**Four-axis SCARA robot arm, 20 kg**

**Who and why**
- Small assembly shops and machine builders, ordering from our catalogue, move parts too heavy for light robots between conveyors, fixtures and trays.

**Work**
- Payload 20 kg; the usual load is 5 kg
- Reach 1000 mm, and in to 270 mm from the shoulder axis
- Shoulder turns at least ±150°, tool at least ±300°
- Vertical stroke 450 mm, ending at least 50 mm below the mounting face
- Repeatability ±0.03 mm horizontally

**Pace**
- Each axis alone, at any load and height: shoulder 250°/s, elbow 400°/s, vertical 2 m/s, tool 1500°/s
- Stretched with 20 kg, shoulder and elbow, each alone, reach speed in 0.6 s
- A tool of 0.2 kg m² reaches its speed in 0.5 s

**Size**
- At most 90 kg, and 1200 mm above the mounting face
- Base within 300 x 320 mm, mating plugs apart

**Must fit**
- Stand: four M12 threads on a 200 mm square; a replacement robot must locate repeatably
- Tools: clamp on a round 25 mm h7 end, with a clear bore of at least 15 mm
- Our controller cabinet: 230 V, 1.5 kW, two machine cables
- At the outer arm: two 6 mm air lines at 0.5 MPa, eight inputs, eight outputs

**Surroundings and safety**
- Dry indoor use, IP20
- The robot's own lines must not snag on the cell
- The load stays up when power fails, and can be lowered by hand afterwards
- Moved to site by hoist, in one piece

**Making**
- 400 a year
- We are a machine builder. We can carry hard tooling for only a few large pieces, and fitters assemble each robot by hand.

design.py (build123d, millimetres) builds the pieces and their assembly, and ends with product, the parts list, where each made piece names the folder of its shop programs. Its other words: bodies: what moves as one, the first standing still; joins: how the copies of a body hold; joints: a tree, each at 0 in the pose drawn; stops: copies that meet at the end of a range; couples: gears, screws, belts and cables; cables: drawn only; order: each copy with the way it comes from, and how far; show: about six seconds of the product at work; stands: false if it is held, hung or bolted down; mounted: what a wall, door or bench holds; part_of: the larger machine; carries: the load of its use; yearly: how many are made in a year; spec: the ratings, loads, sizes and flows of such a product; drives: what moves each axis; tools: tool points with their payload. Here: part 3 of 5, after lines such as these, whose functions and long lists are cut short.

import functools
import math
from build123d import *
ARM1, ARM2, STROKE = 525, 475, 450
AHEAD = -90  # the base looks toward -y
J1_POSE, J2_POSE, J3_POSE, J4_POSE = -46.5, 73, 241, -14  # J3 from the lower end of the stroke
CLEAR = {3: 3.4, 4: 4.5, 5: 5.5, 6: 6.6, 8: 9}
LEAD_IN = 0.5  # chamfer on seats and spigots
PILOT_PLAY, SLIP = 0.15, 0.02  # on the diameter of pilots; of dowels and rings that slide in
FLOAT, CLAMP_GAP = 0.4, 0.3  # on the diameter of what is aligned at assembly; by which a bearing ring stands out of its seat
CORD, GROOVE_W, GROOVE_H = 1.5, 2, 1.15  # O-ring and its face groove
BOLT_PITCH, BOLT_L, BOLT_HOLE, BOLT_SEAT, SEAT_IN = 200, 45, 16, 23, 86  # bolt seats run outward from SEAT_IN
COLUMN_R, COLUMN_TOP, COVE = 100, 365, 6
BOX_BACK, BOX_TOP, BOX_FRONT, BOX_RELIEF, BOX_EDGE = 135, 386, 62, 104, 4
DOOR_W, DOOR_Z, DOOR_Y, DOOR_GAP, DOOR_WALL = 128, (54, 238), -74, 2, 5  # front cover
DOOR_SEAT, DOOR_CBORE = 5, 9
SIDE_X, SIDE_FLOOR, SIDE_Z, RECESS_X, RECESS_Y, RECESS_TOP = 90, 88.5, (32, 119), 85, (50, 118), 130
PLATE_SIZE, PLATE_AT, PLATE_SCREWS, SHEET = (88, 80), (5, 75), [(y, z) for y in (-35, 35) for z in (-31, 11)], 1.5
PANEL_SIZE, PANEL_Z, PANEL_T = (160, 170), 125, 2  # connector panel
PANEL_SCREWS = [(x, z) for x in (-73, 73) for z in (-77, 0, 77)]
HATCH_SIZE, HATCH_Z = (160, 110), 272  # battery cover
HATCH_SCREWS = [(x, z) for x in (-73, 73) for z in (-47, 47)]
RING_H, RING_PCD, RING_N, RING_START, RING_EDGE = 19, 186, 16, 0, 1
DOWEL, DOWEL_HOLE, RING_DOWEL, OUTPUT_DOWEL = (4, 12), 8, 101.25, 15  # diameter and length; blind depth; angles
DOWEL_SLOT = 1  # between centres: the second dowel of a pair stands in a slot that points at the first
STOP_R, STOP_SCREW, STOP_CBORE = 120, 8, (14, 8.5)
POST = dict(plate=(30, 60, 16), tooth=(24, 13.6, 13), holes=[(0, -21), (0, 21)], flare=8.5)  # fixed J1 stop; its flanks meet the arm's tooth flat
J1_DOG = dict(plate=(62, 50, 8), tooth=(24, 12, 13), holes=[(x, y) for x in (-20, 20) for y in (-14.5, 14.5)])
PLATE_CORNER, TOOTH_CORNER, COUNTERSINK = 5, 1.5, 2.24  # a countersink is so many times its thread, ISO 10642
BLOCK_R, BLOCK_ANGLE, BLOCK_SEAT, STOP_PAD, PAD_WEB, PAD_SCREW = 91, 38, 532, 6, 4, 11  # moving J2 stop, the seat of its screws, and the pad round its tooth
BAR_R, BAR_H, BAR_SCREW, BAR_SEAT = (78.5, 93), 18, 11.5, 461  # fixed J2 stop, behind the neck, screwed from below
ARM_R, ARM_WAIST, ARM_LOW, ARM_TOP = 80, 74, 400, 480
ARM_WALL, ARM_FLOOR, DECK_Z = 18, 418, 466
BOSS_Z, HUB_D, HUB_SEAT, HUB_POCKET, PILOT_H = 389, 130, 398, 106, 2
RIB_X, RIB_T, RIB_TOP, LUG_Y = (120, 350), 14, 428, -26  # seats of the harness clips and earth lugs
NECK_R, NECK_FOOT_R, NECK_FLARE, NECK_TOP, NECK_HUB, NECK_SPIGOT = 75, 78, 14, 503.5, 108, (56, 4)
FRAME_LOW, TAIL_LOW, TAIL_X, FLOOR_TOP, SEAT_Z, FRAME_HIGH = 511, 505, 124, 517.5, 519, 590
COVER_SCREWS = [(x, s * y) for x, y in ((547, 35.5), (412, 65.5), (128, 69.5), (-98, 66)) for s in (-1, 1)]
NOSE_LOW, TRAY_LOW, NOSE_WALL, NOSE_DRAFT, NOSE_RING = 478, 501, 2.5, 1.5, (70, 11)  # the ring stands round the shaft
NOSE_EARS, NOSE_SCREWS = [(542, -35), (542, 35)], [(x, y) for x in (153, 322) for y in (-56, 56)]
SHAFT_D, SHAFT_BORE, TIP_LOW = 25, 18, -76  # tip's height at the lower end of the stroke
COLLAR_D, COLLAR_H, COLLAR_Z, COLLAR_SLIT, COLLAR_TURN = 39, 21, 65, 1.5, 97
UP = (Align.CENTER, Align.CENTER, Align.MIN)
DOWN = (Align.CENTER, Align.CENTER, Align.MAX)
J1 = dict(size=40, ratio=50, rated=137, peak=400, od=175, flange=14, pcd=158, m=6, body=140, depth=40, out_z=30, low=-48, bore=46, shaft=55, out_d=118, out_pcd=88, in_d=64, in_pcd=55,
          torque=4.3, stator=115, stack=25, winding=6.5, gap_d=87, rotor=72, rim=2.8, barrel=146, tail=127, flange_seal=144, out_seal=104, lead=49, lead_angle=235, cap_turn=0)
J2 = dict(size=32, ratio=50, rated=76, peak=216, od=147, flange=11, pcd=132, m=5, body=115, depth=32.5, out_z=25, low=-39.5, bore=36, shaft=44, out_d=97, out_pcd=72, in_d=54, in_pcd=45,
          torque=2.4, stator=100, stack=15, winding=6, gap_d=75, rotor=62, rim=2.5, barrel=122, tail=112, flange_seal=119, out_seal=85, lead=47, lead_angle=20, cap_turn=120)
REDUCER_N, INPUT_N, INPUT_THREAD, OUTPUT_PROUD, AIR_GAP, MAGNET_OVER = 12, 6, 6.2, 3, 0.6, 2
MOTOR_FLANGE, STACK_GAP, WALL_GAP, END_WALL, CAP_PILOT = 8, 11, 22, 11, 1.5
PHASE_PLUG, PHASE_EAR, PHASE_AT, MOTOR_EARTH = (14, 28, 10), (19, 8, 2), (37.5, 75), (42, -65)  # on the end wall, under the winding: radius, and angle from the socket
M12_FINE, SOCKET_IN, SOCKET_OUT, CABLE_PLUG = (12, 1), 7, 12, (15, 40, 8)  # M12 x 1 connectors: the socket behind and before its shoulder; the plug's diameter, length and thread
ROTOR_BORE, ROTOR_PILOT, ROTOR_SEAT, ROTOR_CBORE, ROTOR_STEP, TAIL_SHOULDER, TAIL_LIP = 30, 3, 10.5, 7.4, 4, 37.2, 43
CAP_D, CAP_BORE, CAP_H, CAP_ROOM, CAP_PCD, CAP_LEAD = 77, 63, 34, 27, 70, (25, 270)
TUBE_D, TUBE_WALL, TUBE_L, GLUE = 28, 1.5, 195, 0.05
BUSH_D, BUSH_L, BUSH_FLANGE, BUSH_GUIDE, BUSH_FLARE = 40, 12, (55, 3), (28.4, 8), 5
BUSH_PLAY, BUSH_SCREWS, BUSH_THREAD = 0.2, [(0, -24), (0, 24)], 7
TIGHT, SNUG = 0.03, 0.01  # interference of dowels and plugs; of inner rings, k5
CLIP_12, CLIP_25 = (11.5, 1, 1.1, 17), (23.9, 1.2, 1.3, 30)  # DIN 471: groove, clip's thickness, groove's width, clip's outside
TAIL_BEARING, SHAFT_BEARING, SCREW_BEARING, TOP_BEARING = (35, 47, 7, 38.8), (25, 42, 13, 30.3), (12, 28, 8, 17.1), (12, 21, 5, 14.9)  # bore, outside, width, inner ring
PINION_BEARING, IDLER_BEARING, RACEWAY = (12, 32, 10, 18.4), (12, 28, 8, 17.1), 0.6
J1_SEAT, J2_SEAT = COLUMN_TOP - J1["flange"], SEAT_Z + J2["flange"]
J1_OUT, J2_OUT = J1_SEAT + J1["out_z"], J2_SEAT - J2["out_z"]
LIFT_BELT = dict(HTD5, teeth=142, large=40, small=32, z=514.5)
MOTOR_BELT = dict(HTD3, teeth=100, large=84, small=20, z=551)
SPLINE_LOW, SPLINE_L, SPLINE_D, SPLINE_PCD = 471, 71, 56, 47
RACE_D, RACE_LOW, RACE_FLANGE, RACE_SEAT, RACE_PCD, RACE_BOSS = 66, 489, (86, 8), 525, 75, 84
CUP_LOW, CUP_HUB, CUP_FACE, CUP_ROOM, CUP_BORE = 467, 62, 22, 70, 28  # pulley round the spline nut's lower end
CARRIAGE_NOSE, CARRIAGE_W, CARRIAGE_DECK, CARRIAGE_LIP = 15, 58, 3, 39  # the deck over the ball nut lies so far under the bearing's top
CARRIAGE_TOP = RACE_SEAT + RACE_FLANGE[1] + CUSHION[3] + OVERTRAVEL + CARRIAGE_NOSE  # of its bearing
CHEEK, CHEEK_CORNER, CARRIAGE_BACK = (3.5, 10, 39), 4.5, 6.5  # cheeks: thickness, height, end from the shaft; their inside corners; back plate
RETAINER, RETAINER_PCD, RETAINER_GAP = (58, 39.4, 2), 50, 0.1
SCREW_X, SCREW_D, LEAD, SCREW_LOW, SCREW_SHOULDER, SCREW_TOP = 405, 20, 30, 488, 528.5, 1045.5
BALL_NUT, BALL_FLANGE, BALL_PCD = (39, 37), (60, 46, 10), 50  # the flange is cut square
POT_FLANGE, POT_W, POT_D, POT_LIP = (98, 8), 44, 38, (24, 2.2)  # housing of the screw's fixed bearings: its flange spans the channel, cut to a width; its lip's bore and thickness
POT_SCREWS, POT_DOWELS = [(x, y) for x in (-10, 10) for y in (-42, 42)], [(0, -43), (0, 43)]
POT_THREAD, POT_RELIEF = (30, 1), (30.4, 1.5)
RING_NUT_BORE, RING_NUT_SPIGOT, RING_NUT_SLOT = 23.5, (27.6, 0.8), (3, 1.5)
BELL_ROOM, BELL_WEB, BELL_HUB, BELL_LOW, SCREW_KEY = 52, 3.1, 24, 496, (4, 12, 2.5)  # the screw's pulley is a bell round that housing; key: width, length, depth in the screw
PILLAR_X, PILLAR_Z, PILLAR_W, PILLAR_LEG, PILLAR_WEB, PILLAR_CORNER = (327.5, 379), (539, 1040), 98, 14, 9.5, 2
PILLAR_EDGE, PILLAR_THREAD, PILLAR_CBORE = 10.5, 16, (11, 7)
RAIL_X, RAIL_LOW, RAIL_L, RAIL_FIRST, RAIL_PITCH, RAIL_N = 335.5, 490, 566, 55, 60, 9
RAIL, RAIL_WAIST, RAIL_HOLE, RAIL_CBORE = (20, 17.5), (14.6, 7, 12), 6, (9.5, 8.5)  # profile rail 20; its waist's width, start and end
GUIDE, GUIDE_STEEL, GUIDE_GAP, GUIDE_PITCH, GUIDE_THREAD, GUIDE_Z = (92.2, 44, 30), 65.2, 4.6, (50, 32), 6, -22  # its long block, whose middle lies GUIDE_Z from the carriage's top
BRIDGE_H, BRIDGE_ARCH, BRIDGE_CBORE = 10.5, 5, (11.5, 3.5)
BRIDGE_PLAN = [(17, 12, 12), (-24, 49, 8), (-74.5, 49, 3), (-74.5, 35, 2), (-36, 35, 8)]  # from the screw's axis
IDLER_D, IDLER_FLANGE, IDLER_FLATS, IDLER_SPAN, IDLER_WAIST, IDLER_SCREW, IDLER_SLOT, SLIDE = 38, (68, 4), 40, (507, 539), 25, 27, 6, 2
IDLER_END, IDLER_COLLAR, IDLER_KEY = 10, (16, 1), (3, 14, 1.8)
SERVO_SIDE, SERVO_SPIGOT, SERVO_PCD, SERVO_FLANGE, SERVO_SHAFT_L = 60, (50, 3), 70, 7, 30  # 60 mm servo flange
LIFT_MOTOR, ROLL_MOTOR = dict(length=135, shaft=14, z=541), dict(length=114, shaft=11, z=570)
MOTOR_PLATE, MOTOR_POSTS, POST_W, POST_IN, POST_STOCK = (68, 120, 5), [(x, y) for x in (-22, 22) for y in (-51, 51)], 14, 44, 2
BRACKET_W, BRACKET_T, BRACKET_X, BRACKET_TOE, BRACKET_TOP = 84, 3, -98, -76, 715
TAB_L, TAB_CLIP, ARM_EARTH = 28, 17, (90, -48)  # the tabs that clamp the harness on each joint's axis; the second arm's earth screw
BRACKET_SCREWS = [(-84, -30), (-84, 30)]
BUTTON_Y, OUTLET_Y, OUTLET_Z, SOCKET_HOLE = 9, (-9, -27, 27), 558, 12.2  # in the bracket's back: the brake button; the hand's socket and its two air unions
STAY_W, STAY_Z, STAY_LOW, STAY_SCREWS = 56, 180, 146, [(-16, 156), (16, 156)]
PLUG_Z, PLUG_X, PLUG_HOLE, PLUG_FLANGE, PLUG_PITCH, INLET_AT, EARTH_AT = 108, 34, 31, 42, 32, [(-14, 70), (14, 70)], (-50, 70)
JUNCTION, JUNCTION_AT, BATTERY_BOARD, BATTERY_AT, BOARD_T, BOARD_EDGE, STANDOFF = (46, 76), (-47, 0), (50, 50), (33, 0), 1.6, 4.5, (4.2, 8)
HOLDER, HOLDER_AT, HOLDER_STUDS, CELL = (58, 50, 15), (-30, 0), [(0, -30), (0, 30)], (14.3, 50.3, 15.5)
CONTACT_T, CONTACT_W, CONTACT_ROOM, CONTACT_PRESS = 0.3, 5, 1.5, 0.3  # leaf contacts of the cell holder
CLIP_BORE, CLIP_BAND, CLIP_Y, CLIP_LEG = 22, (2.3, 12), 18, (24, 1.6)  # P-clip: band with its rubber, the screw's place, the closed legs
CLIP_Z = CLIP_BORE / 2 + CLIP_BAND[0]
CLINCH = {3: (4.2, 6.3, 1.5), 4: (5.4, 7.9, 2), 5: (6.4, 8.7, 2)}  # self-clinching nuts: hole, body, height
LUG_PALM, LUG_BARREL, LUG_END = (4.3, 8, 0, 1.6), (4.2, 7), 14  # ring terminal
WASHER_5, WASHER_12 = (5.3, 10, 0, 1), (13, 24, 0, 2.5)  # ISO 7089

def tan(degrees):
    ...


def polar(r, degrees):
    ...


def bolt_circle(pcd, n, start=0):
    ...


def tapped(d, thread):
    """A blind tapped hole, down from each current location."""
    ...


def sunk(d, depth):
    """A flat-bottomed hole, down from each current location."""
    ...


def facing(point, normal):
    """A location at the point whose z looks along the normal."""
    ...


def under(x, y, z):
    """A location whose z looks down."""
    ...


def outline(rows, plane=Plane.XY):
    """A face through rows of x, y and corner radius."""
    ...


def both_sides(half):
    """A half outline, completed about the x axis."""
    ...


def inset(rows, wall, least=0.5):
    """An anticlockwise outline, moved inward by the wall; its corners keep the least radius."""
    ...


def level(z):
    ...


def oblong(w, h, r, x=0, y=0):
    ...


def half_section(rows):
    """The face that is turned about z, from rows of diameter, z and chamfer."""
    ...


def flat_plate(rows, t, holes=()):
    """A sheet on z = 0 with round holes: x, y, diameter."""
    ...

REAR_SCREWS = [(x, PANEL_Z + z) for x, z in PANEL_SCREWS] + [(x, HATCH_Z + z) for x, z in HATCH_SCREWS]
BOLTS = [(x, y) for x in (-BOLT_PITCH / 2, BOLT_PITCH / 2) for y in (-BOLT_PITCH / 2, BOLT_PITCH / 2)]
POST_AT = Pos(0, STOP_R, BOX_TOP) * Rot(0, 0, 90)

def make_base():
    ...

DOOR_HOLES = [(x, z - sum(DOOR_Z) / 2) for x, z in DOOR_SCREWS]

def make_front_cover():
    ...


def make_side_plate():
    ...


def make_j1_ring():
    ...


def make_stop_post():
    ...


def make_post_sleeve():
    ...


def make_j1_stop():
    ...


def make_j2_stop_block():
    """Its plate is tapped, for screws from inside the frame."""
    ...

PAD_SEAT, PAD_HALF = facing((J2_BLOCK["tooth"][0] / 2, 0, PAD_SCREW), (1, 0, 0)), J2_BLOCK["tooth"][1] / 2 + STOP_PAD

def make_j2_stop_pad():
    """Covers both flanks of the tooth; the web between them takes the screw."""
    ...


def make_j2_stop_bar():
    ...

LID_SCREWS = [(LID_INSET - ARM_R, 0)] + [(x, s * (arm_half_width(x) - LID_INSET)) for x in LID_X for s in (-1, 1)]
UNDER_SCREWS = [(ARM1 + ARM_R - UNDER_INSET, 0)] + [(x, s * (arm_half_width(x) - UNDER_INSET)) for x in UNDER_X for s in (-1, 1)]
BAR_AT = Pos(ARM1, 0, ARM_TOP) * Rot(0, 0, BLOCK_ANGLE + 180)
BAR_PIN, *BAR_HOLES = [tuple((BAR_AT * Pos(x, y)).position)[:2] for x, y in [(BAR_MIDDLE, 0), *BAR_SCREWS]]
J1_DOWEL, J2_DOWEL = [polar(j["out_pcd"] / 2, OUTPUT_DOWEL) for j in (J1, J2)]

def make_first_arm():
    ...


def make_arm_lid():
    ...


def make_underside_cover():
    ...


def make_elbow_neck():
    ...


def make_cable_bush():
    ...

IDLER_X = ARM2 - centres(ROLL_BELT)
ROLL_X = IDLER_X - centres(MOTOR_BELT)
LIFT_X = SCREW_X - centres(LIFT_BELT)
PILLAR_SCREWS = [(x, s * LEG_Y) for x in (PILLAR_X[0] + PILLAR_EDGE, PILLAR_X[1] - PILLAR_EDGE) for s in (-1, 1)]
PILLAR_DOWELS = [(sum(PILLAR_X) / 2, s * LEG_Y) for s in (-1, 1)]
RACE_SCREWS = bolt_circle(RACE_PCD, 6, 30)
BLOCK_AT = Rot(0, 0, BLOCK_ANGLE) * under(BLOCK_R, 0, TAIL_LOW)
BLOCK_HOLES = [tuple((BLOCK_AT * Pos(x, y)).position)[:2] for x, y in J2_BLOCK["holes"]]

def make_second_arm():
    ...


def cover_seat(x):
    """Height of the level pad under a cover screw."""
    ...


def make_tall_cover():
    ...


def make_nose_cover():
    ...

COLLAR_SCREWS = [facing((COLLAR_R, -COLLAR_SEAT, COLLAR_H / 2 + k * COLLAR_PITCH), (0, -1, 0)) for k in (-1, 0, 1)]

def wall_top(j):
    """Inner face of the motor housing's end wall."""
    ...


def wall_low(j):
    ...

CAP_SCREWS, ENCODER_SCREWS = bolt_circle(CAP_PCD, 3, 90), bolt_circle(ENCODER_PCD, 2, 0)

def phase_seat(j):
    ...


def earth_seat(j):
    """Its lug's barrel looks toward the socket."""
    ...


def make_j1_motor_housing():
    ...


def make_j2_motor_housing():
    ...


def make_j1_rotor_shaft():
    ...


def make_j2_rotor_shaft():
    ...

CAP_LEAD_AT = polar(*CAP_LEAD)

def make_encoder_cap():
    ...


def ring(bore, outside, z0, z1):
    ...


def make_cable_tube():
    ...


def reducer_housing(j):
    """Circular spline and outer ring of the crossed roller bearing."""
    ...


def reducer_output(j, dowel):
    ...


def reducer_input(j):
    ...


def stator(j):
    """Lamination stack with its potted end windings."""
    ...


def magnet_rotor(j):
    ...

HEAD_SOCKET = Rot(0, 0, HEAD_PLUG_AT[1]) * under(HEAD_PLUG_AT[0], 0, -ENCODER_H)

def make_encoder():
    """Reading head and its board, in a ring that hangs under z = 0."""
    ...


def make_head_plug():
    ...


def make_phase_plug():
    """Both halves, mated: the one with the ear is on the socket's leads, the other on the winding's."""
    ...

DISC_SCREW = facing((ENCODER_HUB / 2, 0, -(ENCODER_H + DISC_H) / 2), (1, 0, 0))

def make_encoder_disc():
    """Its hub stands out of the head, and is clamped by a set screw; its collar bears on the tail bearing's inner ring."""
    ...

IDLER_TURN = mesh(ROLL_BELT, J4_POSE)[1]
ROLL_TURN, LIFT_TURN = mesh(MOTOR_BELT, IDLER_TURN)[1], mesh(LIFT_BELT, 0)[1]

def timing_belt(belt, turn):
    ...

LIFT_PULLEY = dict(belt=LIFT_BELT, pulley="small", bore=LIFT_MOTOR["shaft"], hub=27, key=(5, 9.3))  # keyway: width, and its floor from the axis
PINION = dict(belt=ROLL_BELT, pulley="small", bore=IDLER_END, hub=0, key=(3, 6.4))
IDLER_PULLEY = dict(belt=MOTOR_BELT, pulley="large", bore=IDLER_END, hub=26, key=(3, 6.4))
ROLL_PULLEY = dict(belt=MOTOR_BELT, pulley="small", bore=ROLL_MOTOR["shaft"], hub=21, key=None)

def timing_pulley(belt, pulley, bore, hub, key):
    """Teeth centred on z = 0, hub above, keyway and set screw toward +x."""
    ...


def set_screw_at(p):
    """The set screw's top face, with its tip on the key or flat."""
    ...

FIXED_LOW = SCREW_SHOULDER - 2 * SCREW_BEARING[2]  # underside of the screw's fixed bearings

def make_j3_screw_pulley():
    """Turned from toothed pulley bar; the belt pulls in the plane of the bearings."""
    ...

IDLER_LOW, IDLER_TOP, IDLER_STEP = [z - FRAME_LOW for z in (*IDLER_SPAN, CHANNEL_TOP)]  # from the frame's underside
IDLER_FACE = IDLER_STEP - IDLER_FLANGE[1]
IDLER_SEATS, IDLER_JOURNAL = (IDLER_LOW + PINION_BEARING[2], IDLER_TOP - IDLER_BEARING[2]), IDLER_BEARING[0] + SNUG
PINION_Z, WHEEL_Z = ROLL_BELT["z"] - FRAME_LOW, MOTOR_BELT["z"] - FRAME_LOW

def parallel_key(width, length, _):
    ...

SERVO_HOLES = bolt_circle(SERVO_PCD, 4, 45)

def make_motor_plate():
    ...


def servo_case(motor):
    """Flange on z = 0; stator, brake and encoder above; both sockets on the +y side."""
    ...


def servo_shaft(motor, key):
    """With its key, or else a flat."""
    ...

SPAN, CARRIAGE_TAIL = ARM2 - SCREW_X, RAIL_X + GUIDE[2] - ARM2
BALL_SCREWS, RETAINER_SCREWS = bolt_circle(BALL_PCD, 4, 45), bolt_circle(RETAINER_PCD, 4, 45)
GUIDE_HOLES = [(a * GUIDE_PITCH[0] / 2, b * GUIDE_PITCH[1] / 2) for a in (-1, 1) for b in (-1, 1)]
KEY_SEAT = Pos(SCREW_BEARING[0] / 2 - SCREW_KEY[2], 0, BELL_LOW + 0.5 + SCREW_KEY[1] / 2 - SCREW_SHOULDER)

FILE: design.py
def make_ball_screw():
    """Shoulder for the fixed bearings on z = 0."""
    low, top, journal = SCREW_LOW - SCREW_SHOULDER, SCREW_TOP - SCREW_SHOULDER, SCREW_BEARING[0]
    groove = top + TOP_BEARING[2]
    with BuildPart() as screw:
        revolve(half_section([(0, low), (journal, low, LEAD_IN), (journal, 0), (SCREW_D, 0), (SCREW_D, top - 1), (TOP_BEARING[3] - 0.4, top - 1), (TOP_BEARING[3] - 0.4, top), (TOP_BEARING[0] + SNUG, top),
                              (TOP_BEARING[0] + SNUG, groove + 3, LEAD_IN), (0, groove + 3)]), Axis.Z)
        add(ring(CLIP_12[0], SCREW_D, groove, groove + CLIP_12[2]), mode=Mode.SUBTRACT)
        add(KEY_SEAT * parallel_key(*SCREW_KEY), mode=Mode.SUBTRACT)
    return screw.part


def make_ball_nut():
    """The flange's upper face on z = 0."""
    with BuildPart() as nut:
        Cylinder(BALL_FLANGE[0] / 2, BALL_FLANGE[2], align=DOWN)
        Box(BALL_FLANGE[1], *BALL_FLANGE[1:], align=DOWN, mode=Mode.INTERSECT)
        Cylinder(BALL_NUT[0] / 2, BALL_NUT[1] - BALL_FLANGE[2], align=UP)
        Hole(SCREW_D / 2 + 0.05)
        with Locations(*BALL_SCREWS):
            sunk(5, BALL_FLANGE[2])
    return nut.part


POT_SEAT, POT_MOUTH = FIXED_LOW - RACE_SEAT, SCREW_SHOULDER - RACE_SEAT  # from the flange's underside
POT_OUTSIDE = [(POT_D, POT_SEAT - POT_LIP[1], LEAD_IN), (POT_D, 0), (POT_FLANGE[0], 0, LEAD_IN), (*POT_FLANGE, LEAD_IN)]
POT_INSIDE = [(SCREW_BEARING[1] + SLIP, POT_MOUTH, CLAMP_GAP), (SCREW_BEARING[1] + SLIP, POT_SEAT), (POT_LIP[0], POT_SEAT), (POT_LIP[0], POT_SEAT - POT_LIP[1])]


def pot_slot():
    """For the second dowel, on top of the flange."""
    with BuildSketch() as sketch:
        with Locations(POT_DOWELS[1]):
            SlotCenterToCenter(DOWEL_SLOT, DOWEL[0] + SLIP, rotation=90)
    return level(POT_FLANGE[1]) * sketch.face()


def make_screw_bearing_housing():
    """Its flange lies tight on the frame. The ring nut, at 20 N m, clamps both outer rings on the housing's own lip."""
    with BuildPart() as pot:
        revolve(half_section(POT_OUTSIDE + [(POT_THREAD[0], POT_FLANGE[1]), (POT_THREAD[0], POT_MOUTH)] + POT_INSIDE), Axis.Z)
        with Locations((0, 0, POT_MOUTH)):
            Cylinder(POT_RELIEF[0] / 2, POT_RELIEF[1], align=UP, mode=Mode.SUBTRACT)
        Box(POT_W, 2 * POT_FLANGE[0], 2 * POT_FLANGE[0], mode=Mode.INTERSECT)
        with Locations(*[(x, y, POT_FLANGE[1]) for x, y in POT_SCREWS]):
            sunk(CLEAR[5], POT_FLANGE[1])
        with Locations((*POT_DOWELS[0], POT_FLANGE[1])):
            sunk(DOWEL[0] + SLIP, POT_FLANGE[1])
        extrude(pot_slot(), POT_FLANGE[1], dir=(0, 0, -1), mode=Mode.SUBTRACT)
    return pot.part


RING_NUT_H = POT_FLANGE[1] - POT_MOUTH
RING_NUT_PROFILE = [(RING_NUT_SPIGOT[0], 0), RING_NUT_SPIGOT, (POT_THREAD[0], RING_NUT_SPIGOT[1], CLAMP_GAP), (POT_THREAD[0], RING_NUT_H, CLAMP_GAP), (RING_NUT_BORE, RING_NUT_H), (RING_NUT_BORE, 0)]


def make_ring_nut():
    with BuildPart() as nut:
        revolve(half_section(RING_NUT_PROFILE), Axis.Z)
        with Locations((0, 0, RING_NUT_H)):
            Box(2 * POT_THREAD[0], *RING_NUT_SLOT, align=DOWN, mode=Mode.SUBTRACT)
    return nut.part


PILLAR_GAP = PILLAR_W / 2 - PILLAR_LEG
PILLAR_PLAN = both_sides([(PILLAR_X[0] + PILLAR_WEB, PILLAR_GAP, 2 * PILLAR_CORNER), (PILLAR_X[1], PILLAR_GAP, PILLAR_CORNER), (PILLAR_X[1], PILLAR_W / 2, PILLAR_CORNER), (PILLAR_X[0], PILLAR_W / 2, PILLAR_CORNER)])
RAIL_HOLES = [RAIL_FIRST + k * RAIL_PITCH for k in range(RAIL_N)]

def make_pillar():
    """Carries the guide rail and the ball screw's top bearing."""
    low, high = PILLAR_Z
    with BuildPart() as pillar:
        extrude(outline(PILLAR_PLAN, level(low)), high - low)
        with Locations((RAIL_X, 0, low)):
            Box(PILLAR_WEB, RAIL[0] + PILOT_PLAY, high - low, align=(Align.MIN, Align.CENTER, Align.MIN), mode=Mode.SUBTRACT)
        with Locations(*[facing((RAIL_X, 0, RAIL_LOW + s), (1, 0, 0)) for s in RAIL_HOLES]):
            sunk(5, PILLAR_WEB)
        with Locations(*[(x, y, high) for x, y in PILLAR_SCREWS], *[under(x, y, low) for x, y in PILLAR_SCREWS]):
            tapped(6, PILLAR_THREAD)
        with Locations(under(*PILLAR_DOWELS[0], low)):
            sunk(DOWEL[0] + SLIP, DOWEL_HOLE)
        with Locations((*PILLAR_DOWELS[1], low)):  # the second dowel's slot runs right across its leg
            Box(DOWEL[0] + SLIP, 2 * PILLAR_LEG, DOWEL_HOLE, align=UP, mode=Mode.SUBTRACT)
    return pillar.part


def rail_section(play=0):
    """Across y, its foot on z = 0."""
    (w, h), (waist, low, high) = RAIL, RAIL_WAIST
    half = [(w / 2, 0), (w / 2, low - 2), (waist / 2, low), (waist / 2, high), (w / 2, high + 2), (w / 2, h)]
    return outline(inset([(y, z, 0) for y, z in half] + [(-y, z, 0) for y, z in half[::-1]], -play), Plane.YZ)


def make_guide_rail():
    with BuildPart() as rail:
        extrude(rail_section(), RAIL_L)
        with Locations(*[(s, 0, RAIL[1]) for s in RAIL_HOLES]):
            sunk(RAIL_HOLE, RAIL[1])
            sunk(*RAIL_CBORE)
    return rail.part


def make_guide_block():
    """A steel block between two end caps."""
    length, width, high = GUIDE
    with BuildPart() as block:
        with Locations((0, 0, GUIDE_GAP)):
            Box(GUIDE_STEEL, width, high - GUIDE_GAP, align=UP)
            Box(length, width - 1, high - GUIDE_GAP - 0.5, align=UP)
        extrude(rail_section(GLUE), length, both=True, mode=Mode.SUBTRACT)
        with Locations(*[(x, y, high) for x, y in GUIDE_HOLES]):
            sunk(5, GUIDE_THREAD)
    return block.part


BRIDGE_ROWS, BRIDGE_BORE = both_sides(BRIDGE_PLAN), TOP_BEARING[1] + SLIP
BRIDGE_HOLES = [(x - SCREW_X, y) for x, y in PILLAR_SCREWS]


def make_bridge():
    """Forks round the guide block and arches over the ball nut; the screw's top bearing floats in its bore."""
    with BuildPart() as bridge:
        add(flat_plate(BRIDGE_ROWS, BRIDGE_H, [(0, 0, BRIDGE_BORE)] + [(x, y, CLEAR[6]) for x, y in BRIDGE_HOLES]))
        Box(3 * SPAN, 2 * PILLAR_GAP, BRIDGE_ARCH, align=UP, mode=Mode.SUBTRACT)
        with Locations(*[(x, y, BRIDGE_H) for x, y in BRIDGE_HOLES]):
            sunk(*BRIDGE_CBORE)
    return bridge.part


# Panels, brackets and boards

def board_holes(size, at=(0, 0)):
    return [(at[0] + a * (size[0] / 2 - BOARD_EDGE), at[1] + b * (size[1] / 2 - BOARD_EDGE)) for a in (-1, 1) for b in (-1, 1)]


PLUGS = [(-PLUG_X, PLUG_Z), (PLUG_X, PLUG_Z)]
PLUG_SCREWS = [(a * PLUG_PITCH / 2, b * PLUG_PITCH / 2) for a in (-1, 1) for b in (-1, 1)]
PANEL = dict(rows=oblong(*PANEL_SIZE, 5, 0, PANEL_Z), t=PANEL_T,
             holes=[(x, PANEL_Z + z, CLEAR[4]) for x, z in PANEL_SCREWS] + [(x, z, CLEAR[4]) for x, z in STAY_SCREWS] + [(*at, PLUG_HOLE) for at in PLUGS] + [(*at, SOCKET_HOLE) for at in INLET_AT],
             reamed=[(x + u, z + v, CLINCH[3][0]) for x, z in PLUGS for u, v in PLUG_SCREWS] + [(*EARTH_AT, 4)])
HATCH = dict(rows=oblong(*HATCH_SIZE, 5), t=PANEL_T, holes=[(x, z, CLEAR[4]) for x, z in HATCH_SCREWS],
             reamed=[(HOLDER_AT[0] + x, HOLDER_AT[1] + y, 3) for x, y in HOLDER_STUDS] + [(x, y, STANDOFF[0]) for x, y in board_holes(BATTERY_BOARD, BATTERY_AT)])


def make_connector_panel():
    """Its inner face is z = PANEL_T; y is the height above the mounting face."""
    return flat_plate(PANEL["rows"], PANEL_T, PANEL["holes"] + PANEL["reamed"])


def make_battery_cover():
    return flat_plate(HATCH["rows"], PANEL_T, HATCH["holes"] + HATCH["reamed"])


def make_harness_bracket():
    t, back = BRACKET_T, BRACKET_X
    side = [(BRACKET_TOE, SEAT_Z, 0), (BRACKET_TOE, SEAT_Z + t, 0), (back + t, SEAT_Z + t, t), (back + t, BRACKET_TOP - t, t), (-CLIP_Z - t, BRACKET_TOP - t, t),
            (-CLIP_Z - t, BRACKET_TOP - TAB_L, 0), (-CLIP_Z, BRACKET_TOP - TAB_L, 0), (-CLIP_Z, BRACKET_TOP, 2 * t), (back, BRACKET_TOP, 2 * t), (back, SEAT_Z, 2 * t)]
    with BuildPart() as bracket:
        extrude(outline(side, Plane.XZ), BRACKET_W / 2, both=True)
        with Locations(*[(x, y, SEAT_Z + t) for x, y in BRACKET_SCREWS]):
            sunk(CLINCH[4][0], t)
        with Locations(facing((-CLIP_Z, CLIP_Y, BRACKET_TOP - TAB_CLIP), (1, 0, 0))):
            sunk(CLINCH[5][0], t)
        with Locations(*[facing((back + t, y, OUTLET_Z), (1, 0, 0)) for y in (BUTTON_Y, *OUTLET_Y)]):
            sunk(SOCKET_HOLE, t)
        with Locations(*[(x, y, BRACKET_TOP) for x, y in board_holes(JUNCTION, JUNCTION_AT)]):
            sunk(STANDOFF[0], t)
    return bracket.part


def make_harness_stay():
    """Reaches from the connector panel to the J1 axis."""
    t, back = BRACKET_T, BOX_BACK
    side = [(back, STAY_LOW, 0), (back, STAY_Z, 2 * t), (CLIP_Z, STAY_Z, 2 * t), (CLIP_Z, STAY_Z - TAB_L, 0), (CLIP_Z + t, STAY_Z - TAB_L, 0), (CLIP_Z + t, STAY_Z - t, t),
            (back - t, STAY_Z - t, t), (back - t, STAY_LOW, 0)]
    with BuildPart() as stay:
        extrude(outline(side, Plane.YZ), STAY_W / 2, both=True)
        with Locations(facing((CLIP_Y, CLIP_Z, STAY_Z - TAB_CLIP), (0, -1, 0))):
            sunk(CLINCH[5][0], t)
        with Locations(*[facing((x, back, z), (0, 1, 0)) for x, z in STAY_SCREWS]):
            sunk(CLINCH[4][0], t)
    return stay.part


def make_junction_board():
    return flat_plate(oblong(*JUNCTION, 0), BOARD_T, [(x, y, 3.2) for x, y in board_holes(JUNCTION)])


def make_battery_board():
    return flat_plate(oblong(*BATTERY_BOARD, 0), BOARD_T, [(x, y, 3.2) for x, y in board_holes(BATTERY_BOARD)])


# Standard parts

HEADS = {"ISO4762": {3: (5.5, 3, 2.5), 4: (7, 4, 3), 5: (8.5, 5, 4), 6: (10, 6, 5), 8: (13, 8, 6), 12: (18, 12, 10)},
         "ISO7380": {3: (5.7, 1.65, 2), 4: (7.6, 2.2, 2.5), 5: (9.5, 2.75, 3), 6: (10.5, 3.3, 4)}}  # across, high, key


@functools.cache
def screw(standard, d, length):
    with BuildPart() as part:
        if standard == "ISO4026":
            top, key, socket = 0, d / 2, d / 2
            revolve(half_section([(0, -length), (d, -length, 0.11 * d), (d, 0), (0, 0)]), Axis.Z)
        elif standard == "ISO10642":
            top, key, socket = 0, 0.625 * d, 0.45 * d
            revolve(half_section([(0, -length), (d, -length, 0.1 * d), (d, (1 - COUNTERSINK) * d / 2), (COUNTERSINK * d, 0), (0, 0)]), Axis.Z)
        else:
            across, top, key = HEADS[standard][d]
            socket = 0.55 * top
            head = [(across, top, 0.1 * top)] if standard == "ISO4762" else [(across, 0.15 * top), (0.9 * across, 0.4 * top), (0.7 * across, 0.75 * top), (0.45 * across, top)]
            revolve(half_section([(0, -length), (d, -length, min(0.12 * d, 0.6)), (d, 0), (across, 0), *head, (0, top)]), Axis.Z)
        with BuildSketch(level(top)):
            RegularPolygon(key / 2, 6, major_radius=False)
        extrude(amount=-socket, mode=Mode.SUBTRACT)
    return part.part


def ball_row(bearing, depth, play=0):
    """The balls, where they run so deep in the inner ring's groove."""
    _, _, width, inner = bearing
    return ring(inner - 2 * (depth + play), inner + 1, width / 3 - play, 2 * width / 3 + play)


@functools.cache
def inner_ring(bearing, groove=0):
    with BuildPart() as part:
        add(ring(bearing[0], bearing[3], 0, bearing[2]))
        if groove:
            add(ball_row(bearing, groove, SLIP), mode=Mode.SUBTRACT)
    return part.part


@functools.cache
def outer_ring(bearing, groove=0):
    """With its balls and seals."""
    bore, outside, width, inner = bearing
    land = outside - (inner - bore)
    with BuildPart() as part:
        revolve(half_section([(inner + 0.1, 0.3), (land, 0.3), (land, 0), (outside, 0), (outside, width), (land, width), (land, width - 0.3), (inner + 0.1, width - 0.3)]), Axis.Z)
        if groove:
            add(ball_row(bearing, groove))
    return part.part


def o_ring(bore):
    with BuildPart() as part:
        Torus((bore + CORD) / 2, CORD / 2)
    return part.part


def circlip(groove, thick, _, outside):
    with BuildPart() as clip:
        add(ring(groove, outside, 0, thick))
        Box(outside, 2, 2 * thick, align=(Align.MIN, Align.CENTER, Align.CENTER), mode=Mode.SUBTRACT)
    return clip.part


def dowel_pin(d, length):
    with BuildPart() as pin:
        revolve(half_section([(0, 0), (d, 0, 0.1 * d), (d, length, 0.1 * d), (0, length)]), Axis.Z)
    return pin.part


def lock_nut(d, outside, face, body, high, slot):
    """Slotted; its narrow face, on z = 0, bears on the work, and its crown holds the friction ring."""
    crown = (outside + face) / 2
    with BuildPart() as nut:
        revolve(half_section([(d, 0), (face, 0), (outside, (outside - face) / 2 * tan(30)), (outside, body), (crown, body), (crown, high, LEAD_IN), (d, high)]), Axis.Z)
        with PolarLocations(outside / 2, 4):
            Box(4, slot, 2 * high, mode=Mode.SUBTRACT)
    return nut.part


def make_harness_clip():
    with BuildPart() as clip:
        with Locations((0, 0, CLIP_Z)):
            Cylinder(CLIP_Z, CLIP_BAND[1], rotation=(0, 90, 0))
        Box(CLIP_BAND[1], *CLIP_LEG, align=(Align.CENTER, Align.MIN, Align.MIN))
        with Locations((0, 0, CLIP_Z)):
            Cylinder(CLIP_BORE / 2, CLIP_BAND[1], rotation=(0, 90, 0), mode=Mode.SUBTRACT)
        with Locations((0, CLIP_Y, CLIP_LEG[1])):
            sunk(WASHER_5[0], CLIP_LEG[1])
    return clip.part


def clinch_nut(d):
    """Its body stands on z = 0; its knurled shank is pressed into the sheet below."""
    hole, body, high = CLINCH[d]
    with BuildPart() as nut:
        revolve(half_section([(d, -0.9), (hole, -0.9), (hole, 0), (body, 0), (body, high), (d, high)]), Axis.Z)
    return nut.part


def clinch_stud(d, length):
    """Its head is pressed flush with the sheet, on z = 0."""
    with BuildPart() as stud:
        revolve(half_section([(0, 0), (d, 0), (d, length, 0.12 * d), (0, length)]), Axis.Z)
    return stud.part


def insert_nut(d, flats, high):
    """ISO 10511, with a nylon ring."""
    with BuildPart() as nut:
        with BuildSketch():
            RegularPolygon(flats / 2, 6, major_radius=False)
        extrude(amount=0.8 * d)
        Cylinder(0.47 * flats, high, align=UP)
        Hole(d / 2)
    return nut.part


def make_earth_lug():
    """Palm on z = 0, barrel toward +x."""
    d, length = LUG_BARREL
    with BuildPart() as lug:
        add(ring(*LUG_PALM))
        with Locations((LUG_PALM[0] / 2 + 0.5, 0)):
            Box(length, d - 0.2, LUG_PALM[3], align=(Align.MIN, Align.CENTER, Align.MIN))
        with Locations(facing((LUG_END, 0, d / 2), (1, 0, 0))):
            Cylinder(d / 2, length, align=DOWN)
    return lug.part


PLUG_IN = 18


def make_receptacle():
    """Square-flange circular receptacle, its flange on z = 0, the cable side below."""
    with BuildPart() as part:
        extrude(outline(oblong(PLUG_FLANGE, PLUG_FLANGE, 4)), 3)
        revolve(half_section([(0, -PLUG_IN), (PLUG_HOLE - 1, -PLUG_IN, 1), (PLUG_HOLE - 1, 0), (PLUG_HOLE + 2, 0), (PLUG_HOLE + 2, 18, 1), (27, 18), (27, 6), (0, 6)]), Axis.Z)
        with Locations((0, 13.5, 6)):  # key
            Box(2.5, 3, 12, align=UP)
        with Locations(*[(x, y, 3) for x, y in PLUG_SCREWS]):
            sunk(CLEAR[3], 3)
    return part.part


FITTING_IN, PANEL_NUT_H = 16, 2.5


def panel_part(front, hollow=None, barrel=FITTING_IN, across=11):
    """M12 x 1 barrel with its shoulder on z = 0: a push-in bulkhead union, a socket or a button."""
    with BuildPart() as part:
        with BuildSketch():
            RegularPolygon(7, 6, major_radius=False)
        extrude(amount=3)
        Cylinder(across / 2, front, align=UP)
        Cylinder(M12_FINE[0] / 2, barrel, align=DOWN)
        if hollow:
            with Locations((0, 0, front)):
                sunk(*hollow)
    return part.part


def make_cable_plug():
    """The socket's face lies on z = 0; the room over it is for the seal."""
    d, length, nut = CABLE_PLUG
    with BuildPart() as plug:
        revolve(half_section([(0, LEAD_IN), (M12_FINE[0], LEAD_IN), (M12_FINE[0], -nut), (d, -nut, LEAD_IN), (d, length - nut, 2), (0, length - nut)]), Axis.Z)
    return plug.part


def make_panel_nut():
    with BuildPart() as nut:
        with BuildSketch():
            RegularPolygon(7, 6, major_radius=False)
            Circle(6, mode=Mode.SUBTRACT)
        extrude(amount=PANEL_NUT_H)
    return nut.part


HOLDER_EAR = 3
CELL_FLOOR = HOLDER[2] - CELL[0] + 3
CELLS = [Location((-CELL[1] / 2, k * CELL[2], CELL_FLOOR + CELL[0] / 2), (0, 90, 0)) for k in (-1, 0, 1)]
CONTACTS = [Pos(0, k * CELL[2], CELL_FLOOR) * Rot(0, 0, turn) * Pos(CELL[1] / 2 + CONTACT_ROOM, 0, 0) for k in (-1, 0, 1) for turn in (0, 180)]


def make_cell():
    with BuildPart() as cell:
        revolve(half_section([(0, 0), (CELL[0], 0, 0.4), (CELL[0], CELL[1] - 1.2, 0.4), (5, CELL[1] - 1.2), (5, CELL[1]), (0, CELL[1])]), Axis.Z)
    return cell.part


def make_cell_contact():
    """Its foot lies on the holder's wall; its knee presses on the cell's pole."""
    back = [(0, 0), (0, 2), (CONTACT_T - CONTACT_ROOM - CONTACT_PRESS, CELL[0] / 2), (-CONTACT_T, HOLDER[2] - CELL_FLOOR)]
    with BuildPart() as leaf:
        with BuildSketch(Plane.XZ):
            Polygon(*back, *[(x - CONTACT_T, z) for x, z in back[::-1]], align=None)
        extrude(amount=CONTACT_W / 2, both=True)
    return leaf.part


def make_cell_holder():
    with BuildPart() as holder:
        Box(*HOLDER, align=UP)
        with Locations(*[(0, k * CELL[2], CELL_FLOOR) for k in (-1, 0, 1)]):
            Box(CELL[1] + 2 * CONTACT_ROOM, CELL[0], HOLDER[2], align=UP, mode=Mode.SUBTRACT)
        Box(10, 2 * HOLDER_STUDS[1][1] + 8, HOLDER_EAR, align=UP)
        with Locations(*[(x, y, HOLDER_EAR) for x, y in HOLDER_STUDS]):
            sunk(CLEAR[3], HOLDER_EAR)
    return holder.part


# Where the pieces stand

STAND = Pos(0, 0, BOLT_L - BOLT_SEAT - WASHER_12[3])  # the mounting face; the floor bolts go so deep into the user's stand
FIRST = STAND * Rot(0, 0, AHEAD + J1_POSE)
SECOND = FIRST * Pos(ARM1, 0, 0) * Rot(0, 0, J2_POSE)
BACKWARD = Rot(0, 0, 180)  # each belt runs from its large pulley toward the elbow
DOOR = STAND * Pos(0, DOOR_Y, sum(DOOR_Z) / 2) * Rot(90, 0, 0)
SIDES = [STAND * Plane(origin=(s * SIDE_X, *PLATE_AT), x_dir=(0, s, 0), z_dir=(s, 0, 0)).location for s in (1, -1)]
REAR = STAND * Pos(0, BOX_BACK + PANEL_T, 0) * Rot(90, 0, 0)
HATCH_AT = REAR * Pos(0, HATCH_Z, 0)
HOLDER_SEAT = HATCH_AT * Pos(*HOLDER_AT, PANEL_T)
SHOULDER, ELBOW = STAND * Pos(0, 0, J1_SEAT), SECOND * under(0, 0, J2_SEAT)
BUSHES = [FIRST * Pos(0, 0, HUB_SEAT), FIRST * under(ARM1, 0, ARM_TOP - NECK_SPIGOT[1])]
TUBE_END = BUSH_GUIDE[1] - BUSH_L - 0.5
STOP_POST, DOG, BAR, BLOCK = STAND * POST_AT, FIRST * under(STOP_R, 0, ARM_LOW), FIRST * BAR_AT, SECOND * BLOCK_AT
CLIPS = [FIRST * Pos(x, 0, RIB_TOP) for x in RIB_X] + [STAND * Plane(origin=(0, CLIP_Z, STAY_Z - TAB_CLIP), x_dir=(0, 0, -1), z_dir=(0, -1, 0)).location,
                                                       SECOND * Plane(origin=(-CLIP_Z, 0, BRACKET_TOP - TAB_CLIP), x_dir=(0, 0, -1), z_dir=(1, 0, 0)).location]
EARTH_STUD = REAR * Pos(*EARTH_AT, 0)
LUGS = [EARTH_STUD * Pos(0, 0, PANEL_T + LUG_PALM[3] * k) * Rot(0, 0, 50 * k) for k in (0, 1)] + [
    FIRST * Pos(RIB_X[0], LUG_Y, RIB_TOP) * BACKWARD, FIRST * Pos(RIB_X[1], LUG_Y, RIB_TOP), SECOND * Pos(*ARM_EARTH, PILLAR_Z[0]) * Rot(0, 0, 90), SHOULDER * earth_seat(J1), ELBOW * earth_seat(J2)]
SHAFT = SECOND * Pos(ARM2, 0, TIP_LOW + J3_POSE) * Rot(0, 0, J4_POSE)
COLLAR = SHAFT * Pos(0, 0, COLLAR_Z) * Rot(0, 0, COLLAR_TURN)
CARRIAGE = SECOND * Pos(ARM2, 0, CARRIAGE_TOP + J3_POSE)
SPLINE = SECOND * Pos(ARM2, 0, 0) * Rot(0, 0, J4_POSE)
SCREW = SECOND * Pos(SCREW_X, 0, 0) * BACKWARD
IDLER_SEAT = SECOND * Pos(IDLER_X, 0, FRAME_LOW)
IDLER = IDLER_SEAT * BACKWARD * Rot(0, 0, IDLER_TURN)
LIFT_SEAT, ROLL_SEAT = SECOND * Pos(LIFT_X, 0, LIFT_MOTOR["z"]), SECOND * Pos(ROLL_X, 0, ROLL_MOTOR["z"])
LIFT_ROTOR, ROLL_ROTOR = LIFT_SEAT * BACKWARD * Rot(0, 0, LIFT_TURN), ROLL_SEAT * BACKWARD * Rot(0, 0, ROLL_TURN)
LIFT_PULLEY_AT, ROLL_PULLEY_AT = LIFT_ROTOR * Pos(0, 0, LIFT_BELT["z"] - LIFT_MOTOR["z"]), ROLL_ROTOR * Pos(0, 0, MOTOR_BELT["z"] - ROLL_MOTOR["z"])
PINION_AT, WHEEL_AT = IDLER * Pos(0, 0, PINION_Z), IDLER * Pos(0, 0, WHEEL_Z)
BUTTON_SEAT, *OUTLETS = [SECOND * Plane(origin=(BRACKET_X, y, OUTLET_Z), x_dir=(0, 0, 1), z_dir=(-1, 0, 0)).location for y in (BUTTON_Y, *OUTLET_Y)]
RAIL_SEAT = SECOND * Plane(origin=(RAIL_X, 0, RAIL_LOW), x_dir=(0, 0, 1), z_dir=(1, 0, 0)).location
GUIDE_SEAT = RAIL_SEAT * Pos(CARRIAGE_TOP + GUIDE_Z + J3_POSE - RAIL_LOW, 0, 0)
INLETS = [REAR * under(x, z, 0) for x, z in INLET_AT]
RECEPTACLES = [REAR * under(x, z, 0) for x, z in PLUGS]
STANDOFFS = [HATCH_AT * Pos(x, y, 0) for x, y in board_holes(BATTERY_BOARD, BATTERY_AT)] + [SECOND * Pos(x, y, BRACKET_TOP - BRACKET_T) for x, y in board_holes(JUNCTION, JUNCTION_AT)]
WASHERS = [at * Pos(x, y, 0) for at in (LIFT_SEAT, ROLL_SEAT) for x, y in MOTOR_POSTS] + [IDLER_SEAT * under(s * IDLER_SCREW, 0, IDLER_FACE) for s in (-1, 1)]
SHAFT_SEAT, POT = CARRIAGE * Pos(0, 0, -SHAFT_BEARING[2]), SCREW * Pos(0, 0, RACE_SEAT)
SCREW_BEARINGS = [SCREW * Pos(0, 0, SCREW_SHOULDER - k * SCREW_BEARING[2]) for k in (2, 1)]
IDLER_BEARINGS = [IDLER * Pos(0, 0, z) for z in (IDLER_LOW, IDLER_SEATS[1])]
DRIVES = [(SHOULDER, J1), (ELBOW, J2)]
TAIL_BEARINGS = [at * Pos(0, 0, wall_top(j) - TAIL_BEARING[2]) for at, j in DRIVES]
ENCODERS = [at * Pos(0, 0, wall_low(j) - CAP_PILOT) for at, j in DRIVES]
CAPS = [at * Pos(0, 0, wall_low(j)) * Rot(0, 0, j["cap_turn"]) for at, j in DRIVES]
MOTOR_SOCKETS = [at * under(*polar(j["lead"], j["lead_angle"]), wall_low(j)) * Rot(0, 0, 90 - j["lead_angle"]) for at, j in DRIVES]
ENCODER_SOCKETS = [cap * under(*CAP_LEAD_AT, -CAP_H) for cap in CAPS]
DOWELS = [STAND * Pos(*polar(RING_PCD / 2, RING_DOWEL), COLUMN_TOP), FIRST * Pos(*J1_DOWEL, J1_OUT), *[FIRST * Pos(ARM1, 0, z) * Pos(J2_DOWEL) for z in (ARM_TOP, J2_OUT)],
          *[SECOND * Pos(x, y, PILLAR_Z[0]) for x, y in PILLAR_DOWELS], *[POT * Pos(x, y, 0) for x, y in POT_DOWELS]]


def from_above(frame, points, z):
    return [frame * Pos(x, y, z) for x, y in points]


def from_below(frame, points, z):
    return [frame * under(x, y, z) for x, y in points]


SOCKET, BUTTON, GRUB, FLUSH = "ISO4762", "ISO7380", "ISO4026", "ISO10642"
# Every screw of the joints, drives, stops and collar, and each set screw, goes in with threadlocker.
SCREWS = {  # standard, thread, length; and where each head bears
    "Floor bolt": ((SOCKET, 12, BOLT_L), from_above(STAND, BOLTS, BOLT_SEAT + WASHER_12[3])),
    "Front cover screw": ((SOCKET, 4, 12), from_above(DOOR, DOOR_HOLES, DOOR_SEAT)),
    "Side plate screw": ((SOCKET, 4, 8), [at for side in SIDES for at in from_above(side, PLATE_SCREWS, SHEET)]),
    "Rear screw": ((SOCKET, 4, 10), from_below(REAR, REAR_SCREWS, 0)),
    "Stay screw": ((SOCKET, 4, 8), from_below(REAR, STAY_SCREWS, 0)),
    "Receptacle screw": ((SOCKET, 3, 8), [at for plug in RECEPTACLES for at in from_above(plug, PLUG_SCREWS, 3)]),
    "Board screw": ((BUTTON, 3, 8), [at * Pos(0, 0, STANDOFF[1] + BOARD_T) for at in STANDOFFS]),
    "Ring screw": ((SOCKET, 5, 30), from_above(STAND, bolt_circle(RING_PCD, RING_N, RING_START), COLUMN_TOP + RING_H)),
    "J1 flange screw": ((SOCKET, 6, 30), from_below(SHOULDER, bolt_circle(J1["pcd"], REDUCER_N), -MOTOR_FLANGE)),
    "J2 flange screw": ((SOCKET, 5, 30), from_below(ELBOW, bolt_circle(J2["pcd"], REDUCER_N), -MOTOR_FLANGE)),
    "J1 output screw": ((SOCKET, 6, 25), from_above(FIRST, bolt_circle(J1["out_pcd"], REDUCER_N), HUB_SEAT)),
    "J2 output screw": ((SOCKET, 5, 45), from_below(FIRST * Pos(ARM1, 0, 0), bolt_circle(J2["out_pcd"], REDUCER_N), DECK_Z)),
    "Rotor screw": ((SOCKET, 4, 16), [at for unit, j in DRIVES for at in from_below(unit, bolt_circle(j["in_pcd"], INPUT_N), j["low"] - ROTOR_SEAT)]),
    "Encoder screw": ((SOCKET, 3, 10), [at for head in ENCODERS for at in from_below(head, ENCODER_SCREWS, -4)]),
    "Phase plug screw": ((SOCKET, 3, 8), [at * phase_seat(j) * Pos(0, PHASE_EAR[0], PHASE_EAR[2]) for at, j in DRIVES]),
    "Cap screw": ((SOCKET, 3, 40), [at for cap in CAPS for at in from_below(cap, CAP_SCREWS, -CAP_H)]),
    "Disc set screw": ((GRUB, 3, 4), [at * DISC_SCREW for at in ENCODERS]),
    "Stop post screw": ((SOCKET, STOP_SCREW, 30), from_above(STOP_POST, POST["holes"], -STOP_CBORE[1])),
    "Stop screw": ((FLUSH, STOP_SCREW, 25), from_above(DOG, J1_DOG["holes"], 0)),
    "Stop block screw": ((SOCKET, STOP_SCREW, 25), from_above(SECOND, BLOCK_HOLES, BLOCK_SEAT)),
    "Pad screw": ((BUTTON, 4, 10), [BLOCK * PAD_SEAT * Pos(0, 0, PAD_WEB)]),
    "Stop bar screw": ((SOCKET, STOP_SCREW, 35), from_below(FIRST, BAR_HOLES, BAR_SEAT)),
    "Bush screw": ((SOCKET, 3, 8), [at for bush in BUSHES for at in from_above(bush, BUSH_SCREWS, BUSH_FLANGE[1])]),
    "Lid screw": ((SOCKET, 4, 10), from_above(FIRST, LID_SCREWS, ARM_TOP + SHEET)),
    "Underside screw": ((SOCKET, 4, 10), from_below(FIRST, UNDER_SCREWS, ARM_LOW - SHEET)),
    "Clip screw": ((SOCKET, 5, 8), [at * Pos(0, CLIP_Y, CLIP_LEG[1]) for at in CLIPS]),
    "Earth screw": ((SOCKET, 4, 8), [at * Pos(0, 0, LUG_PALM[3]) for at in LUGS[2:]]),
    "Bracket screw": ((SOCKET, 4, 16), from_below(SECOND, BRACKET_SCREWS, TAIL_LOW + 5)),
    "Motor screw": ((SOCKET, 5, 12), [at for seat in (LIFT_SEAT, ROLL_SEAT) for at in from_above(seat, SERVO_HOLES, SERVO_FLANGE)]),
    "Tension screw": ((SOCKET, 5, 14), [at * Pos(0, 0, WASHER_5[3]) for at in WASHERS]),
    "Pulley set screw": ((GRUB, 4, 4), [at * set_screw_at(p) for at, p in ((LIFT_PULLEY_AT, LIFT_PULLEY), (ROLL_PULLEY_AT, ROLL_PULLEY), (PINION_AT, PINION), (WHEEL_AT, IDLER_PULLEY))]),
    "Bearing housing screw": ((SOCKET, 5, 20), from_above(POT, POT_SCREWS, POT_FLANGE[1])),
    "Race screw": ((SOCKET, 5, 20), from_above(SECOND * Pos(ARM2, 0, 0), RACE_SCREWS, RACE_SEAT + RACE_FLANGE[1])),

    "Spline pulley screw": ((FLUSH, 4, 12), from_below(SPLINE, bolt_circle(SPLINE_PCD, 6), CUP_LOW)),
    "Retainer screw": ((BUTTON, 3, 8), from_above(CARRIAGE, RETAINER_SCREWS, RETAINER[2])),
    "Ball nut screw": ((SOCKET, 5, 20), from_above(CARRIAGE * Pos(-SPAN, 0, 0), BALL_SCREWS, -CARRIAGE_DECK)),
    "Carriage screw": ((BUTTON, 5, 12), from_above(GUIDE_SEAT, GUIDE_HOLES, GUIDE[2] + CARRIAGE_BACK)),
    "Rail screw": ((SOCKET, 5, 16), from_above(RAIL_SEAT, [(s, 0) for s in RAIL_HOLES], RAIL[1] - RAIL_CBORE[1])),
    "Pillar screw": ((SOCKET, 6, 35), from_below(SECOND, PILLAR_SCREWS, FRAME_LOW + PILLAR_CBORE[1])),
    "Bridge screw": ((BUTTON, 6, 20), from_above(SECOND, PILLAR_SCREWS, PILLAR_Z[1] + BRIDGE_H - BRIDGE_CBORE[1])),
    "Collar screw": ((SOCKET, 3, 12), [COLLAR * at for at in COLLAR_SCREWS]),
    "Cover screw": ((BUTTON, 4, 12), [SECOND * Pos(x, y, cover_seat(x)) for x, y in COVER_SCREWS]),
    "Nose screw": ((BUTTON, 4, 10), from_below(SECOND, NOSE_EARS + NOSE_SCREWS, FRAME_LOW - NOSE_WALL)),
}


def fitted(name):
    size, places = SCREWS[name]
    return [at * screw(*size) for at in places]


if __name__ == "__main__":
    side_plate, motor_plate, cap, tube, bush = make_side_plate(), make_motor_plate(), make_encoder_cap(), make_cable_tube(), make_cable_bush()
    encoder, disc, key, receptacle, cell, panel_nut = make_encoder(), make_encoder_disc(), parallel_key(*IDLER_KEY), make_receptacle(), make_cell(), make_panel_nut()
    dowel, harness_clip, phase_plug, head_plug = dowel_pin(*DOWEL), make_harness_clip(), make_phase_plug(), make_head_plug()
    drive_socket, cable_plug = panel_part(SOCKET_OUT, barrel=SOCKET_IN, across=M12_FINE[0]), Pos(0, 0, SOCKET_OUT) * make_cable_plug()
    union, standoff, washer, floor_washer, clip = panel_part(12, (6, 12 + FITTING_IN)), ring(3, STANDOFF[0], 0, STANDOFF[1]), ring(*WASHER_5), ring(*WASHER_12), circlip(*CLIP_12)
    lug, clinch = make_earth_lug(), {d: clinch_nut(d) for d in CLINCH}
    assembly = Compound(children=[
        STAND * make_base(),  # Base-1
        DOOR * make_front_cover(),  # Front cover-1
        *[at * side_plate for at in SIDES],  # Side plate
        *[at * floor_washer for at in from_above(STAND, BOLTS, BOLT_SEAT)],  # Floor washer
        STAND * Pos(0, 0, COLUMN_TOP) * make_j1_ring(),  # J1 ring-1
        *[at * Pos(0, 0, -DOWEL[1] / 2) * dowel for at in DOWELS],  # Dowel
        STOP_POST * make_stop_post(),  # Stop post-1
        STOP_POST * make_post_sleeve(),  # Post sleeve-1
        REAR * make_connector_panel(),  # Connector panel-1
        STAND * make_harness_stay(),  # Harness stay-1
        RECEPTACLES[0] * receptacle,  # Power receptacle-1
        RECEPTACLES[1] * receptacle,  # Signal receptacle-1
        *[at * union for at in INLETS + OUTLETS[1:]],  # Air union
        *[at * Pos(0, 0, -t - PANEL_NUT_H) * panel_nut for places, t in ((INLETS, PANEL_T), (OUTLETS + [BUTTON_SEAT], BRACKET_T)) for at in places],  # Panel nut
        *[at * clinch[3] for plug in RECEPTACLES for at in from_below(plug, PLUG_SCREWS, -PANEL_T)],  # Receptacle nut
        *[at * clinch[4] for at in from_above(REAR, STAY_SCREWS, PANEL_T + BRACKET_T) + from_above(SECOND, BRACKET_SCREWS, SEAT_Z + BRACKET_T)],  # Bracket nut
        *[at * under(0, CLIP_Y, -BRACKET_T) * clinch[5] for at in CLIPS[2:]],  # Clip nut
        EARTH_STUD * clinch_stud(4, 12),  # Earth stud-1
        *[at * lug for at in LUGS],  # Earth lug
        LUGS[1] * Pos(0, 0, LUG_PALM[3]) * insert_nut(4, 7, 5),  # Earth nut-1
        HATCH_AT * make_battery_cover(),  # Battery cover-1
        HOLDER_SEAT * make_cell_holder(),  # Cell holder-1
        *[at * clinch_stud(3, 10) for at in from_above(HOLDER_SEAT, HOLDER_STUDS, -PANEL_T)],  # Holder stud
        *[at * insert_nut(3, 5.5, 4) for at in from_above(HOLDER_SEAT, HOLDER_STUDS, HOLDER_EAR)],  # Holder nut
        *[HOLDER_SEAT * at * make_cell_contact() for at in CONTACTS],  # Cell contact
        *[HOLDER_SEAT * at * cell for at in CELLS],  # Cell
        HATCH_AT * Pos(*BATTERY_AT, STANDOFF[1]) * make_battery_board(),  # Battery board-1
        *[at * standoff for at in STANDOFFS],  # Standoff

        SHOULDER * reducer_housing(J1),  # J1 reducer housing-1
        FIRST * Pos(0, 0, J1_SEAT) * reducer_output(J1, J1_DOWEL),  # J1 reducer output-1
        SHOULDER * reducer_input(J1),  # J1 wave generator-1
        SHOULDER * make_j1_motor_housing(),  # J1 motor housing-1
        SHOULDER * make_j1_rotor_shaft(),  # J1 rotor shaft-1
        SHOULDER * stator(J1),  # J1 stator-1
        SHOULDER * magnet_rotor(J1),  # J1 rotor-1
        SHOULDER * Pos(0, 0, -GROOVE_H / 2) * o_ring(J1["flange_seal"]),  # J1 flange O-ring-1
        STAND * Pos(0, 0, J1_OUT + GROOVE_H / 2) * o_ring(J1["out_seal"]),  # J1 output O-ring-1
        ELBOW * reducer_housing(J2),  # J2 reducer housing-1
        FIRST * under(ARM1, 0, J2_SEAT) * reducer_output(J2, polar(J2["out_pcd"] / 2, -OUTPUT_DOWEL)),  # J2 reducer output-1
        ELBOW * reducer_input(J2),  # J2 wave generator-1
        ELBOW * make_j2_motor_housing(),  # J2 motor housing-1
        ELBOW * make_j2_rotor_shaft(),  # J2 rotor shaft-1
        ELBOW * stator(J2),  # J2 stator-1
        ELBOW * magnet_rotor(J2),  # J2 rotor-1
        ELBOW * Pos(0, 0, -GROOVE_H / 2) * o_ring(J2["flange_seal"]),  # J2 flange O-ring-1
        FIRST * Pos(ARM1, 0, J2_OUT - GROOVE_H / 2) * o_ring(J2["out_seal"]),  # J2 output O-ring-1
        *[at * inner_ring(TAIL_BEARING, RACEWAY) for at in TAIL_BEARINGS],  # Tail bearing inner
        *[at * outer_ring(TAIL_BEARING, RACEWAY) for at in TAIL_BEARINGS],  # Tail bearing outer
        *[at * encoder for at in ENCODERS],  # Encoder
        *[at * disc for at in ENCODERS],  # Encoder disc
        *[at * cap for at in CAPS],  # Encoder cap
        *[at * drive_socket for at in MOTOR_SOCKETS],  # Motor socket
        *[at * cable_plug for at in MOTOR_SOCKETS],  # Motor plug
        *[at * phase_seat(j) * phase_plug for at, j in DRIVES],  # Phase plug
        *[at * HEAD_SOCKET * head_plug for at in ENCODERS],  # Head plug
        *[at * drive_socket for at in ENCODER_SOCKETS],  # Encoder socket
        *[at * cable_plug for at in ENCODER_SOCKETS],  # Encoder plug
        *[at * Pos(0, 0, TUBE_END) * tube for at in BUSHES],  # Cable tube
        *[at * bush for at in BUSHES],  # Cable bush

        FIRST * make_first_arm(),  # First arm-1
        FIRST * Pos(0, 0, ARM_TOP) * make_arm_lid(),  # Arm lid-1
        FIRST * Pos(0, 0, ARM_LOW - SHEET) * make_underside_cover(),  # Underside cover-1
        FIRST * Pos(ARM1, 0, ARM_TOP) * make_elbow_neck(),  # Elbow neck-1
        DOG * make_j1_stop(),  # J1 stop-1
        BAR * make_j2_stop_bar(),  # J2 stop bar-1
        *[at * harness_clip for at in CLIPS],  # Harness clip

        SECOND * make_second_arm(),  # Second arm-1
        SECOND * make_tall_cover(),  # Tall cover-1
        SECOND * make_nose_cover(),  # Nose cover-1
        BLOCK * make_j2_stop_block(),  # J2 stop block-1
        BLOCK * make_j2_stop_pad(),  # J2 stop pad-1
        SECOND * make_harness_bracket(),  # Harness bracket-1
        SECOND * Pos(*JUNCTION_AT, BRACKET_TOP - BRACKET_T + STANDOFF[1]) * make_junction_board(),  # Junction board-1
        BUTTON_SEAT * panel_part(6),  # Brake button-1
        OUTLETS[0] * panel_part(SOCKET_OUT, across=M12_FINE[0]),  # Hand socket-1
        *[at * Pos(0, 0, -MOTOR_PLATE[2]) * motor_plate for at in (LIFT_SEAT, ROLL_SEAT)],  # Motor plate
        *[at * washer for at in WASHERS],  # Tension washer

        LIFT_SEAT * servo_case(LIFT_MOTOR),  # J3 motor-1
        LIFT_ROTOR * servo_shaft(LIFT_MOTOR, LIFT_PULLEY["key"]),  # J3 motor shaft-1
        LIFT_PULLEY_AT * timing_pulley(**LIFT_PULLEY),  # J3 motor pulley-1
        SCREW * Pos(0, 0, LIFT_BELT["z"]) * timing_belt(LIFT_BELT, 0),  # J3 belt-1
        SCREW * Pos(0, 0, BELL_LOW) * make_j3_screw_pulley(),  # J3 screw pulley-1
